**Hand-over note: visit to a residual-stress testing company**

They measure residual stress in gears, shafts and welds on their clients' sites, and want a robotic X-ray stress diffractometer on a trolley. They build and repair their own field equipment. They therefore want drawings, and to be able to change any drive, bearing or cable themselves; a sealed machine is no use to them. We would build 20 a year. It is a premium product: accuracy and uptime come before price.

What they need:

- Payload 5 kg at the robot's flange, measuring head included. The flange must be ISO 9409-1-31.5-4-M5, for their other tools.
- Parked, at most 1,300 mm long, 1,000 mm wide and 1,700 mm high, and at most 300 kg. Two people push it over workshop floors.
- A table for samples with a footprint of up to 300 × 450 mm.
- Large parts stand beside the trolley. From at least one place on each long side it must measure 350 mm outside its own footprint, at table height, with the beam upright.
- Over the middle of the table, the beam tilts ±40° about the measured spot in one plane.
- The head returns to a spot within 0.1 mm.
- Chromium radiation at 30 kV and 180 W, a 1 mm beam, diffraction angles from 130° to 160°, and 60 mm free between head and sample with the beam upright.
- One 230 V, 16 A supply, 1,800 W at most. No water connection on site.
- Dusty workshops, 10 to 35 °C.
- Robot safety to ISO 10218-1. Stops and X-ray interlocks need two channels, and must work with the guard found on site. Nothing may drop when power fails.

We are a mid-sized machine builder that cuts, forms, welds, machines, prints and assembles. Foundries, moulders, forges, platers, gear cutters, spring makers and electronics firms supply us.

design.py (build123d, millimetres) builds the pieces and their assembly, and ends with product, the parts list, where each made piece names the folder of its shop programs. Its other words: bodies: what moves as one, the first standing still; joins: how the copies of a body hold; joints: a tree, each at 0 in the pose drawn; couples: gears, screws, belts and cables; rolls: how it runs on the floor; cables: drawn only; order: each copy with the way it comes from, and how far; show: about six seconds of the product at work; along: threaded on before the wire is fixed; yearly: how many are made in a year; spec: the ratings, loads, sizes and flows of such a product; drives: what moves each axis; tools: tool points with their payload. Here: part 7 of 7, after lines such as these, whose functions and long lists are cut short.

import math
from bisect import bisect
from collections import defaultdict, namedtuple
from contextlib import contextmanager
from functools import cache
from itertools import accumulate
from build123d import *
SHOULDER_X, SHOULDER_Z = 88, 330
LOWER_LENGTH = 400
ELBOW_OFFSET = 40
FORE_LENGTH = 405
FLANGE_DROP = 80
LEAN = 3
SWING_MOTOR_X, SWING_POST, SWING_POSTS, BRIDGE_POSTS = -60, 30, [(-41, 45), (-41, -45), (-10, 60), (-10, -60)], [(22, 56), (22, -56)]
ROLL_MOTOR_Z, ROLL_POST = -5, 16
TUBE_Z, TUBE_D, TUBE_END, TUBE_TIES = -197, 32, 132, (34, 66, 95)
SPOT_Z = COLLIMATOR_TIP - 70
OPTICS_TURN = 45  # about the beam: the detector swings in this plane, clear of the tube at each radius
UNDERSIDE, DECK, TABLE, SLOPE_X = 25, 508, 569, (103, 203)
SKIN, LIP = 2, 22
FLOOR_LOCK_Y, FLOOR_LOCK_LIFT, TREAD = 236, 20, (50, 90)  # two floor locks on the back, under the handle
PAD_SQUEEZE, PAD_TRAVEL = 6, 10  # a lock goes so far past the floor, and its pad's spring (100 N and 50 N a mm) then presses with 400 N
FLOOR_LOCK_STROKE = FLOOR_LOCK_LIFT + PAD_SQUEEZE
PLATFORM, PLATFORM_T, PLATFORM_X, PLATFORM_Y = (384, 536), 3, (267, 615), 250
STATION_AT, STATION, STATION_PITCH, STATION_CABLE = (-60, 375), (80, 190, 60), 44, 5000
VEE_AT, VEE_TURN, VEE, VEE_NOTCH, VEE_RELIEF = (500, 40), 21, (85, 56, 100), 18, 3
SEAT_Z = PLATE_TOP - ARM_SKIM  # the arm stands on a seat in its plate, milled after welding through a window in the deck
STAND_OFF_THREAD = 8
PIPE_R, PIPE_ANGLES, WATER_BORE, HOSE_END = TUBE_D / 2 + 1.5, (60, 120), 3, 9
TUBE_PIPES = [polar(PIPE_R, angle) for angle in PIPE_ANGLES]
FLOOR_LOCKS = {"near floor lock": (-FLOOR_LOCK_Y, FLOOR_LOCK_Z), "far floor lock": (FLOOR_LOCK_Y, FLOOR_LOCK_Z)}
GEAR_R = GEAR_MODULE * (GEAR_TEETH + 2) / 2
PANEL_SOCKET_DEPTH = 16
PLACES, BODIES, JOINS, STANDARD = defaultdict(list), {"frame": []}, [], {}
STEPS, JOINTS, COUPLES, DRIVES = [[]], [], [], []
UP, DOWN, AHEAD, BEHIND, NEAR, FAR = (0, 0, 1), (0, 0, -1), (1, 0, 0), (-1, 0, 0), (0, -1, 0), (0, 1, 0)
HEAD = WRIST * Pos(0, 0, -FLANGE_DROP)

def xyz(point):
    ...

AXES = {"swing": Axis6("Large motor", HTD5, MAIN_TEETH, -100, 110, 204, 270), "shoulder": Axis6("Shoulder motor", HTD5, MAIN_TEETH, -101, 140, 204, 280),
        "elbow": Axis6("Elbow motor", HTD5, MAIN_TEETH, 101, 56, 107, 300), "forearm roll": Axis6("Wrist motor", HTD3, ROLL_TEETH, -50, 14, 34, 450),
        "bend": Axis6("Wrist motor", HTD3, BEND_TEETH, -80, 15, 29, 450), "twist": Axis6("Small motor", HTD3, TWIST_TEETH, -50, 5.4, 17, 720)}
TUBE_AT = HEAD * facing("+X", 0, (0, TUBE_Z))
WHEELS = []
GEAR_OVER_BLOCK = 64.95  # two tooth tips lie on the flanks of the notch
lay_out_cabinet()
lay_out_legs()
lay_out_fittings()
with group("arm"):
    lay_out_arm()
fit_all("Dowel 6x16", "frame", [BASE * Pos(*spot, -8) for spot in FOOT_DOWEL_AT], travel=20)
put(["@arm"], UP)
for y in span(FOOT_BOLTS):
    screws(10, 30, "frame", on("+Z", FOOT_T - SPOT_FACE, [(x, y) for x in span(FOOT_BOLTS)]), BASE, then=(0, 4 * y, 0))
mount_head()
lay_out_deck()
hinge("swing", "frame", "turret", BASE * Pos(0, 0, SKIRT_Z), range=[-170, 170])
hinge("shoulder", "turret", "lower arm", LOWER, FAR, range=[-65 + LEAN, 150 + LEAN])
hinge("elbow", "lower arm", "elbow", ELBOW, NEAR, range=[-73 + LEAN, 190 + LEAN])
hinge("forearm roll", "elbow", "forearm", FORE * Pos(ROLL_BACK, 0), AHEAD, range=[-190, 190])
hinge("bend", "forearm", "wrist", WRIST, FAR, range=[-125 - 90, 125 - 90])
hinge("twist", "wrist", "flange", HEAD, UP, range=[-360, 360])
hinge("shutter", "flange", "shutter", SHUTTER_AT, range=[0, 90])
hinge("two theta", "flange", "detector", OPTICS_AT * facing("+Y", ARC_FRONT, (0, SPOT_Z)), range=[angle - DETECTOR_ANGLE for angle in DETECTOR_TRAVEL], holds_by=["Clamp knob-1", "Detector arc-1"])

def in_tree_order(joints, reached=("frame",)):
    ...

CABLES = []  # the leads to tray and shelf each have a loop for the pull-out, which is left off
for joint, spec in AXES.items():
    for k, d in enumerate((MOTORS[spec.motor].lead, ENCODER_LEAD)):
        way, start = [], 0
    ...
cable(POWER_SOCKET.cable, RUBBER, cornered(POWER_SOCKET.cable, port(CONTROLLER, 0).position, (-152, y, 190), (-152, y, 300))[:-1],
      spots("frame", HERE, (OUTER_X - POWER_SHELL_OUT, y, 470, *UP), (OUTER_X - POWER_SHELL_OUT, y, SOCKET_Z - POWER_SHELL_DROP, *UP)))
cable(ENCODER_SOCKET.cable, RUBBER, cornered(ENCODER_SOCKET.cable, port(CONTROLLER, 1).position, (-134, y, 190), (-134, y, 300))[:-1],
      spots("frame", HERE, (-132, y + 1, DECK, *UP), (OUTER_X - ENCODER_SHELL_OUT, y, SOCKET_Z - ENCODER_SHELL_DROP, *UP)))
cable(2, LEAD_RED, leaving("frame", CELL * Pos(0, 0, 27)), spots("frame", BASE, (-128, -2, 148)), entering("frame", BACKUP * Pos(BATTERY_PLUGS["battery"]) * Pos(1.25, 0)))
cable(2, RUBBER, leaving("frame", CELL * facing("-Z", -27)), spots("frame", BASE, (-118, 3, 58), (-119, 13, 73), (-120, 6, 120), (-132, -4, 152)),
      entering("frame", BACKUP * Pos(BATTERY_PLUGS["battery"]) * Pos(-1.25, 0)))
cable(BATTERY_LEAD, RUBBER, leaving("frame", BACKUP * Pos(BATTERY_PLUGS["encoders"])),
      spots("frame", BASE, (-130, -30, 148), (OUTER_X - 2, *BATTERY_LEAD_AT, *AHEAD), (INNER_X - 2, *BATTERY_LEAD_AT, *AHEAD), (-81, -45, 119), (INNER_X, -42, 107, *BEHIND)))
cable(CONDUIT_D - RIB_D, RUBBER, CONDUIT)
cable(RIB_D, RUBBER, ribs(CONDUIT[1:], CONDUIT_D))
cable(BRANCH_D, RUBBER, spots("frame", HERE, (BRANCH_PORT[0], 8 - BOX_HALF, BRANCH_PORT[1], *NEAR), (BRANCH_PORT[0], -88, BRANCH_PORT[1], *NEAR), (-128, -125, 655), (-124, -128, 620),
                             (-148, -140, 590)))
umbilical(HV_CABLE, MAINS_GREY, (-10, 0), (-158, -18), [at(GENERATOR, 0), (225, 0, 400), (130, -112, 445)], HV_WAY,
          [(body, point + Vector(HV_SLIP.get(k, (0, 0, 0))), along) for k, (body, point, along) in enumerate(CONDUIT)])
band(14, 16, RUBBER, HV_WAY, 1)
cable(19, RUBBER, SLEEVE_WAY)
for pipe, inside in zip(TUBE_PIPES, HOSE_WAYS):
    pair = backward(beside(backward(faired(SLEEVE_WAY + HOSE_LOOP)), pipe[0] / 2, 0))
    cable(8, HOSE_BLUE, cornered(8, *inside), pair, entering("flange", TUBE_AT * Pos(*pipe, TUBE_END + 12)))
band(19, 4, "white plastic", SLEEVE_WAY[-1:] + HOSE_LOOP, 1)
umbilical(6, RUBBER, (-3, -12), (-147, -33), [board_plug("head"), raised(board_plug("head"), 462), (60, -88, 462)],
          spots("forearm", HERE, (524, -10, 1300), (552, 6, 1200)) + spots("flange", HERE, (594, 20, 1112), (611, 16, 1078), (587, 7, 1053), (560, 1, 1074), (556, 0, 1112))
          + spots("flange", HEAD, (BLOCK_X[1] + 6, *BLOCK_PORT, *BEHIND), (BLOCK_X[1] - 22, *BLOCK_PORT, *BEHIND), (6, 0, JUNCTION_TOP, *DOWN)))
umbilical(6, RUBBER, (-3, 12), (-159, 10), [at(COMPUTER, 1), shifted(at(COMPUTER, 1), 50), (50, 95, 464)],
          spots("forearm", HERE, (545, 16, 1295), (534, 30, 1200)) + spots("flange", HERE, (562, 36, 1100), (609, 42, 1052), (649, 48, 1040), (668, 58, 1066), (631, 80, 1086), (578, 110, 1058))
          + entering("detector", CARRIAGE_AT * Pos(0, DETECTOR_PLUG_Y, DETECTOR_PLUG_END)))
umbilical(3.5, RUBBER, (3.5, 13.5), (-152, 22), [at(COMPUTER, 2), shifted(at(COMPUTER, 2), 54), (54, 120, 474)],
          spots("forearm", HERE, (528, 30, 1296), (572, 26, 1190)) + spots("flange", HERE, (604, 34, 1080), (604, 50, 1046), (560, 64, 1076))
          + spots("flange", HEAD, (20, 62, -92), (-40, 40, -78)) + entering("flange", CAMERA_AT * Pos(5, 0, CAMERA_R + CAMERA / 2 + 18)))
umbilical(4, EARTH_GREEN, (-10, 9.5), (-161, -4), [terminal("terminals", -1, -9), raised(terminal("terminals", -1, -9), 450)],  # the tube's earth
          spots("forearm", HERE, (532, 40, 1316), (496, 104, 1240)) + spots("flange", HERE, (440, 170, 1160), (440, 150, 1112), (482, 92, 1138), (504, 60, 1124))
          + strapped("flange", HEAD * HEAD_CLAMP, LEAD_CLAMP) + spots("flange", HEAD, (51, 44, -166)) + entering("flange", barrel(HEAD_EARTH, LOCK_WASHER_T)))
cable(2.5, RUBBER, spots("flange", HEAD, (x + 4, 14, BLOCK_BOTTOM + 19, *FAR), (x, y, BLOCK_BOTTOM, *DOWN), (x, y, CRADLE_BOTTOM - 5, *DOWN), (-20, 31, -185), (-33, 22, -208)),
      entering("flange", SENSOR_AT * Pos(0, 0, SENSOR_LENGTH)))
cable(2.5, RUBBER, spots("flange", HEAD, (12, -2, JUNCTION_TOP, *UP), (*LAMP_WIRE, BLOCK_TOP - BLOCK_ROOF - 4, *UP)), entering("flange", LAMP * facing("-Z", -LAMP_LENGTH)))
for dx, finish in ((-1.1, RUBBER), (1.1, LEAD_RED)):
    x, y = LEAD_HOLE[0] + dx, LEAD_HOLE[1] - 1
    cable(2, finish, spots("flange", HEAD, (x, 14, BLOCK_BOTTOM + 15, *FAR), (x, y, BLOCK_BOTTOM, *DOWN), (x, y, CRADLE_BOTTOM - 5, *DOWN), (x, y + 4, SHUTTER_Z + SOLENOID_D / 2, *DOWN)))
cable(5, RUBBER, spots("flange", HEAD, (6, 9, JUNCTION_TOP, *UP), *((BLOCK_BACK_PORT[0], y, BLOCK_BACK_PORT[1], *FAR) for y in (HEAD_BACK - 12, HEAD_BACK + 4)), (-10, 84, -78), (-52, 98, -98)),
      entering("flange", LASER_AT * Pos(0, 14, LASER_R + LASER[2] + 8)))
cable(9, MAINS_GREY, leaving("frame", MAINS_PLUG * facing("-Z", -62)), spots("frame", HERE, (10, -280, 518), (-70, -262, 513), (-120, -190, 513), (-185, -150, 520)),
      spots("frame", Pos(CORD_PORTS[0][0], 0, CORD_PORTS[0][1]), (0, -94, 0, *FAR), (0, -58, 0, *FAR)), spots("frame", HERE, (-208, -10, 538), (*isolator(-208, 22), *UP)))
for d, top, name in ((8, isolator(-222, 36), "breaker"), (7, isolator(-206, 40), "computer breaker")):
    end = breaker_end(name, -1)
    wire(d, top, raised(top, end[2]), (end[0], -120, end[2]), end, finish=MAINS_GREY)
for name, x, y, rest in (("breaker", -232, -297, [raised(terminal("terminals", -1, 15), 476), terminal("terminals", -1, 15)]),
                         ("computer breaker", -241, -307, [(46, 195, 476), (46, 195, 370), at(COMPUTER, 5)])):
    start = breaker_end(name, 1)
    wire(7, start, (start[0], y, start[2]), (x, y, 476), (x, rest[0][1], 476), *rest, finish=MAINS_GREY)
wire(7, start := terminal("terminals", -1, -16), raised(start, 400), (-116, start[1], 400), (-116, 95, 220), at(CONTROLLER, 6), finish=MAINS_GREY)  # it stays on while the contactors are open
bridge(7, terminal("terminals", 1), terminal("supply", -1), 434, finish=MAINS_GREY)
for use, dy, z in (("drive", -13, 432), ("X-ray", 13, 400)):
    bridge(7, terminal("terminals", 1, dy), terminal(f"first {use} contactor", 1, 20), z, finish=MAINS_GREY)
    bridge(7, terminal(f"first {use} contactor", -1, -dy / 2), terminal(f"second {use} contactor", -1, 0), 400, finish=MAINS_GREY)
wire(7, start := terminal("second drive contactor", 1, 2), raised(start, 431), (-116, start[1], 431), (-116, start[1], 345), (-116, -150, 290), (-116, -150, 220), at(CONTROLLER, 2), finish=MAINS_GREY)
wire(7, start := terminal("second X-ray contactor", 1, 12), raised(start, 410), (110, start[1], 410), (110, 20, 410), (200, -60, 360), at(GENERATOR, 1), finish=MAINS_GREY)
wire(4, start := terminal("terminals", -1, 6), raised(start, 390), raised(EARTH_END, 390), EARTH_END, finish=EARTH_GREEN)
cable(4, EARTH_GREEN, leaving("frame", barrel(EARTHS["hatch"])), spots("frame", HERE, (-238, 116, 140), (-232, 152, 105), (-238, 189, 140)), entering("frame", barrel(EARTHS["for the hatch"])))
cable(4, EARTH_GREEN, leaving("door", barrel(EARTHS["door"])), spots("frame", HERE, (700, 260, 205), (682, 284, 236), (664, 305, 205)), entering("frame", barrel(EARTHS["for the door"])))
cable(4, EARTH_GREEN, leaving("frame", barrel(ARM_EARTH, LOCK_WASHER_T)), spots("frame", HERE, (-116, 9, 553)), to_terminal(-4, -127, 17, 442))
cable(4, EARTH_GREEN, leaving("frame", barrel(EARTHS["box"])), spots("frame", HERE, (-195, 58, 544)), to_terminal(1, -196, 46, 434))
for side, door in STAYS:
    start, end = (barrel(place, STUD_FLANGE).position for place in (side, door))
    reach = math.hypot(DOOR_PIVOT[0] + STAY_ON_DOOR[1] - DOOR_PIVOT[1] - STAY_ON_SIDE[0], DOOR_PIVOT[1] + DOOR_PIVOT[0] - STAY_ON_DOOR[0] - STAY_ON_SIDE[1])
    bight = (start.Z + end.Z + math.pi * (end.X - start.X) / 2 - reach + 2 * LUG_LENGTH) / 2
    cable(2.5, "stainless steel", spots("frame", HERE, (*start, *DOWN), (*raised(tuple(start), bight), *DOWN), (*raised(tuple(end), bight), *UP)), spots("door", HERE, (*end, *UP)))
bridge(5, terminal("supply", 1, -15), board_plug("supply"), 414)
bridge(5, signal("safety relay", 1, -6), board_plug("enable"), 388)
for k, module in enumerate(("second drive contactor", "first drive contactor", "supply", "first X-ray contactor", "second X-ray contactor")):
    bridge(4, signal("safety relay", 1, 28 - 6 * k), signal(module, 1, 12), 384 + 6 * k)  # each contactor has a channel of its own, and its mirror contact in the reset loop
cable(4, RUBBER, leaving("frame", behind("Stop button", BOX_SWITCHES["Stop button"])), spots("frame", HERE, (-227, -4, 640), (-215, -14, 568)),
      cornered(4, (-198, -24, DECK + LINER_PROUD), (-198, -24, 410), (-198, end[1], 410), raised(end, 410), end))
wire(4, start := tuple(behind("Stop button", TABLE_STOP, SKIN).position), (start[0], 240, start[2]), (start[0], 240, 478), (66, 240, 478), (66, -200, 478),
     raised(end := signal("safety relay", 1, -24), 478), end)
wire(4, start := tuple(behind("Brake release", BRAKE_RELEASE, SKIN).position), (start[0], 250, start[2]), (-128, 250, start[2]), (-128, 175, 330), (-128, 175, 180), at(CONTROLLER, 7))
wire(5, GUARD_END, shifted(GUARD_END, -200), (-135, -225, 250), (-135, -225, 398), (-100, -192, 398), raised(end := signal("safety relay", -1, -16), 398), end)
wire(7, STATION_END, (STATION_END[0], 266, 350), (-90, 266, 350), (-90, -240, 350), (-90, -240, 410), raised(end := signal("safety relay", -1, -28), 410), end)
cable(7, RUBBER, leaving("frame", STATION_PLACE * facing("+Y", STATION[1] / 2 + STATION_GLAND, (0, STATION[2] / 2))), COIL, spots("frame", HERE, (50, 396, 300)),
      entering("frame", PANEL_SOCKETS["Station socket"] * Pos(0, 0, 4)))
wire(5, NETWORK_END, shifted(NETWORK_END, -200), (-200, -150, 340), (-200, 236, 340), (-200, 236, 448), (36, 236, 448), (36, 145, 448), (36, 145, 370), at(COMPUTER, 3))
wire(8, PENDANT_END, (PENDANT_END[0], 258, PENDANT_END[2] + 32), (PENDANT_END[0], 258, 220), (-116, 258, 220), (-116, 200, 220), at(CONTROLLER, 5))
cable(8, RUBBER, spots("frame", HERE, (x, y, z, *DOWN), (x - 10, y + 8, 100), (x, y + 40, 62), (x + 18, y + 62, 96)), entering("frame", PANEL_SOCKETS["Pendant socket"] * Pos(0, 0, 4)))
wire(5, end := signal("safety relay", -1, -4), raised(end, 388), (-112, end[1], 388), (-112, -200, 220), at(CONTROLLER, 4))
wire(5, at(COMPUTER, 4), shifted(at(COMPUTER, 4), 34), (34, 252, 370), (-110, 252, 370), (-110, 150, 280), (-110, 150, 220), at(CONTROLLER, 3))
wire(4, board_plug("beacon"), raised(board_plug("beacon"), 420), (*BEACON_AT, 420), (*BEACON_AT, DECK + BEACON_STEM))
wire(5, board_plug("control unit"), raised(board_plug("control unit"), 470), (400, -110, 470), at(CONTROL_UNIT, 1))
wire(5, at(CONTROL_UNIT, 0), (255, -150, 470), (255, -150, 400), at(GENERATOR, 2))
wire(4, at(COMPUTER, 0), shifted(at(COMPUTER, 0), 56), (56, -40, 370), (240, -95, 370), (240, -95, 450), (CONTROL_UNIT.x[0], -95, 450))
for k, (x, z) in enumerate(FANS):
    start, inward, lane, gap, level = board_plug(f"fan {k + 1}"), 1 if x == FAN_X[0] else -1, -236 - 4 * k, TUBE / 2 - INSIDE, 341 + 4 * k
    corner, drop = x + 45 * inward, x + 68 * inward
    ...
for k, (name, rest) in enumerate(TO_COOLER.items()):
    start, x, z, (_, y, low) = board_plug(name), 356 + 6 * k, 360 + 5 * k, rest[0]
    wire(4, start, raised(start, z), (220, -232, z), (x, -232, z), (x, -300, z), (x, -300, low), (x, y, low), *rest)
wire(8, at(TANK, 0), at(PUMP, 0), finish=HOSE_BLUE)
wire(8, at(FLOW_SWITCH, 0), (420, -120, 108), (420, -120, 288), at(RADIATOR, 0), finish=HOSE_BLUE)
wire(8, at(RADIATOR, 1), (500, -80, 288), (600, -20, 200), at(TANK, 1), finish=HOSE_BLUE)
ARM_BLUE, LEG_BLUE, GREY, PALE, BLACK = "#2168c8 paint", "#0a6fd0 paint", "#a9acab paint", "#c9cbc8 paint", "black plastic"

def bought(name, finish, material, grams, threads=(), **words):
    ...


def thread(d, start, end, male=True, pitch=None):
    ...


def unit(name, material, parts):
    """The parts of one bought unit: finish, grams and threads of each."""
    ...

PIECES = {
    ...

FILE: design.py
    "Radiator fan": bought("axial fan 120 x 38 with open corners, 24 V 5 W", BLACK, "PBT", 260),
    "Thermostat": bought("bimetal thermostat on an M4 stud, opens at 50 C, 24 V 1 A", "brass", "brass", 8, thread(4, 0, -6)),
    "Flow switch": bought("flow switch 1 l/min, 24 V", "brass", "brass", 180),
    "DIN rail": bought("top-hat rail EN 60715, 35 x 7.5", "zinc steel", "steel", 125),
    "Breaker rail": bought("top-hat rail EN 60715, 35 x 7.5, short", "zinc steel", "steel", 24),
    "Terminals": bought("terminal blocks L, N, PE, 4 mm2, with rail clip", "grey plastic", "PA6", 105),
    "Breaker": bought("circuit breaker with residual current trip (RCBO), 2 poles, C10, 30 mA, with rail clip", "white plastic", "PA6", 230),
    "Power supply": bought("power supply 230 V to 24 V 5 A, with rail clip", "aluminium", "aluminium", 700),
    "Contactor": bought("safety contactor 230 V 18 A with mirror contact, coil 24 V, with rail clip", "dark grey plastic", "PA6", 480),
    "Safety relay": bought("safety relay, two channels, with inputs for stops, guard, mode, enabling switch and key, monitored reset and two output pairs, 24 V, with rail clip", "#e6c21a plastic", "PA6", 450),
    **unit(f"operator's station with emergency stop, reset button, keyed mode selector, X-ray key switch and {STATION_CABLE // 1000} m of cable, 24 V", "PC",
           {"Station": ("#e6c21a plastic", 380), "Station stop": ("#c0281e plastic", 25), "Reset button knob": ("#1f58b8 plastic", 25), "Mode selector": ("chrome", 25), "Key switch knob": ("chrome", 25)}),
    **unit("teach pendant with screen, enabling switch and emergency stop, 24 V 10 W", "ABS", {"Pendant": ("dark grey plastic", 980), "Pendant stop": ("#c0281e plastic", 10)}),
    **{f"{use} socket": bought(f"panel socket M22, {name}", BLACK, "PA6", 14, thread(22, -SKIN, -PANEL_SOCKET_DEPTH, True, 1.5))
       for use, name in (("Guard", "8 poles, for a two-channel light barrier or door switch, 24 V"), ("Network", "RJ45"), ("Pendant", "12 poles, 24 V"), ("Station", "17 poles, 24 V"))},
    "Panel nut": bought("lock nut M22 x 1.5", BLACK, "PA6", 2, thread(22, 0, 5, False, 1.5)),
    **{f"{switch} {part}": bought(name, finish, "PA6", grams, thread(22, -SKIN, -SKIN - 12, part == "knob", 1.5))
       for switch, name, knob in (("Isolator", "main switch in a sealed case IP65, 4 poles, 230 V 20 A, with two inlet links", "#c0281e plastic"), ("Stop button", "emergency stop button, two contacts, 24 V", "#c0281e plastic"),
                                  ("Brake release", "hold-to-run brake release button, 24 V", "#e6c21a plastic"))
       for part, finish, grams in (("knob", knob, 25), ("block", BLACK, 50))},

    **STANDARD,  # on the arm and the head, each screw goes in with thread locker, which the joins leave out
    **{piece: {"bought": f"ISO2338 {piece.split()[1]}"} for piece in PLACES if piece.startswith("Dowel")},

    **{piece: bought(f"plain spacer sleeve {piece.split()[1]}", "zinc steel", "steel", grams) for piece, grams in (("Spacer 8x5", 1.4), ("Spacer 6x5", 0.8))},
    **{f"Stand-off M{d}x{long}": bought(f"hexagon stand-off M{d} x {long}, male and female", "zinc steel", "steel", grams, thread(d, 0, -STAND_OFF_THREAD) + thread(d, long, long - STAND_OFF_THREAD, False))
       for d, long, grams in ((5, SWING_POST, 13), (4, ROLL_POST, 5))},
    "Washer M4": {"bought": "ISO7089 M4"}, "Nut M4": {"bought": "ISO4032 M4"}, "Nut M5": {"bought": "ISO4032 M5"}, "Lock nut": {"bought": "ISO4035 M16x1"},
    "Weld stud": bought("weld stud ISO 13918 PT M4 x 8", "steel", "mild steel S235", 0.8, thread(4, 1, 8)),
    "Earth stud": bought("earth stud, weld stud ISO 13918 PT M5 x 12", "steel", "mild steel S235", 1.8, thread(5, 1, 12)),
    "Stay stud": bought("weld stud ISO 13918 PT M5 x 12", "steel", "mild steel S235", 1.8, thread(5, 1, 12)),
    "Stay eye": bought("swaged eye M5 for a 2.5 mm wire rope", "stainless steel", "stainless steel", 3),
    "Edge liner": bought("edge protector strip, 280 long", BLACK, "PVC", 14),
    "Lock washer": bought("serrated lock washer DIN 6798 A 5.3", "zinc steel", "spring steel", 0.4),
    "Earth lug": bought("ring terminal M5 for 4 mm2, earth lug", "tin", "copper", 2),
    "Clinch nut": {"bought": "CLINCH M4"},
}

SAMPLE_TOP = (*VEE_AT, TABLE + PLATFORM_T + VEE[2] + GEAR_OVER_BLOCK + GEAR_R)


def aiming(psi=0, chi=0, phi=0, lift=0):
    """The six angles that put the measuring spot on the sample, with the beam tilted by psi and chi and the head turned by phi."""
    head = Rot(chi, psi, phi)
    x, y, z = (Pos(SAMPLE_TOP) * head * Pos(0, 0, FLANGE_DROP - SPOT_Z + lift)).position
    out, up, fore = math.hypot(x, y) - SHOULDER_X, z - SEAT_Z - SHOULDER_Z, math.hypot(FORE_LENGTH, ELBOW_OFFSET)
    reach, rise = math.hypot(out, up), math.degrees(math.atan2(up, out))
    corner = lambda near, far: math.degrees(math.acos((near ** 2 + reach ** 2 - far ** 2) / (2 * near * reach)))
    swing, shoulder = math.degrees(math.atan2(y, x)), 90 - rise - corner(LOWER_LENGTH, fore) + LEAN
    pitch = corner(fore, LOWER_LENGTH) - rise + math.degrees(math.atan2(ELBOW_OFFSET, FORE_LENGTH))
    wrist = (Rot(0, -pitch, 0) * Rot(0, 0, -swing) * head).orientation
    return {joint: round(angle, 1) for joint, angle in zip(AXES, (swing, shoulder, shoulder - pitch, *wrist))}


SHOW = [{"move": dict.fromkeys(FLOOR_LOCKS, FLOOR_LOCK_LIFT), "seconds": 0.15},
        {"move": {**dict.fromkeys(FLOOR_LOCKS, FLOOR_LOCK_STROKE), **{f"{name} pad": PAD_SQUEEZE for name in FLOOR_LOCKS}}, "seconds": 0.1}, {"move": aiming(), "seconds": 0.6}, {"move": {"shutter": 90}, "seconds": 0.2},
        {"move": aiming(psi=-30), "seconds": 0.7}, {"move": aiming(), "seconds": 0.4}, {"move": aiming(psi=25), "seconds": 0.5}, {"move": aiming(phi=-OPTICS_TURN), "seconds": 0.5},
        {"move": aiming(chi=45, phi=-OPTICS_TURN), "seconds": 0.7}, {"move": aiming(phi=-OPTICS_TURN), "seconds": 0.6}, {"move": aiming(chi=-45, phi=-OPTICS_TURN), "seconds": 0.7},
        {"move": {"shutter": 0}, "seconds": 0.2}, {"move": {**aiming(lift=90), "swing": -45}, "seconds": 0.9}, {"move": dict.fromkeys(AXES, 0), "seconds": 0.7}]

WATER_OUT, WATER_IN = (xyz((TUBE_AT * Pos(*pipe, TUBE_END + 10)).position) for pipe in TUBE_PIPES)

product = {
    "name": "Robotic X-ray stress diffractometer",
    "yearly": 20,
    "pieces": PIECES,
    "bodies": BODIES,
    "joins": JOINS,
    "joints": in_tree_order(JOINTS),
    "couples": COUPLES,
    "drives": DRIVES,
    "tools": [{"on": "Tool flange-1", "at": xyz(HEAD.position), "payload_kg": 5}],
    "rolls": {"along": AHEAD, "wheels": WHEELS},
    # 230 V 16 A: links lead the one cord to both pairs of poles of the isolator, and each pair has a 30 mA RCBO in the back. One feeds the computer; the other the terminals, and from there the 24 V supply,
    # the controller's control supply (0.5 A, always on: processor, pendant, encoders and brake outputs), its drive supply (4.5 A) through two contactors in series, and the generator (2 A) through two more.
    # The safety relay has two channels. The four stops (grey box, table, station, and the pendant's, through the controller) drop both of its output pairs, and the brakes close.
    # Drives' pair: in automatic, guard shut and reset; in teach, while the pendant's enabling switch is held, at 250 mm/s at most, with the guard open or shut and the X-ray key off or on.
    # X-ray pair, with the interlock board's enable loop: only in automatic, with guard shut, key on and reset. The reset is on the station outside the guard, and works only while the mirror contacts have dropped.
    # The brake release frees the axis chosen on the pendant while it is held, from the control supply, so also after a stop.
    # 200 V motor rails, from the controller's six drives: swing 2.8 A (8.5 peak), shoulder 4.2 A (8.5 at its torque limit), elbow 1.6 A (5.8), roll and bend 0.9 A (2.8), twist 0.6 A (2.1).
    # 24 V brakes, 0.3 A each, from the controller's brake outputs; with the motor cores in the 18 mm cable, the 13 A socket, and one lead for each motor (7 mm with 0.75 mm2 for the first three, 5 mm with 0.25 mm2 for the wrist).
    # 5 V encoders, 0.1 A each, on the controller's inputs; 12 mm cable, small socket and 4 mm leads; the 3.6 V battery keeps their count through its board, inside the socket.
    # 24 V 5 A: to the safety relay, and through the interlock board's 4 A fuse to five fans (0.2 A each), the control unit (0.4 A), the laser (0.1 A) and, by the level switch, the pump (0.8 A).
    # With enable loop, flow switch and the radiator's 50 C thermostat closed, two force-guided relays in series release the control unit, which starts the generator and works the shutter (0.2 A).
    # The beacon burns while the high voltage is on, and its lamp monitor holds that on. The shutter's sensor puts out the lamp on the head only when it is shut,
    # and the control unit cuts the high voltage if it doesn't follow within 0.2 s.
    # 30 kV 7 mA: generator to X-ray tube, by the grey cable, with an earth lead of 4 mm2 to the tube housing. The computer feeds detector and camera by their data leads,
    # and is worked through the network socket; the pendant jogs the arm.
    "cables": CABLES,
    "order": STEPS[0],
    "show": SHOW,
    "spec": {"grams": 250000,
             "volts": 230, "watts": 1800, "flows": [{"of": "water", "bar": 1.5, "in": WATER_IN, "out": WATER_OUT, "bore": WATER_BORE - 0.5}]},
}
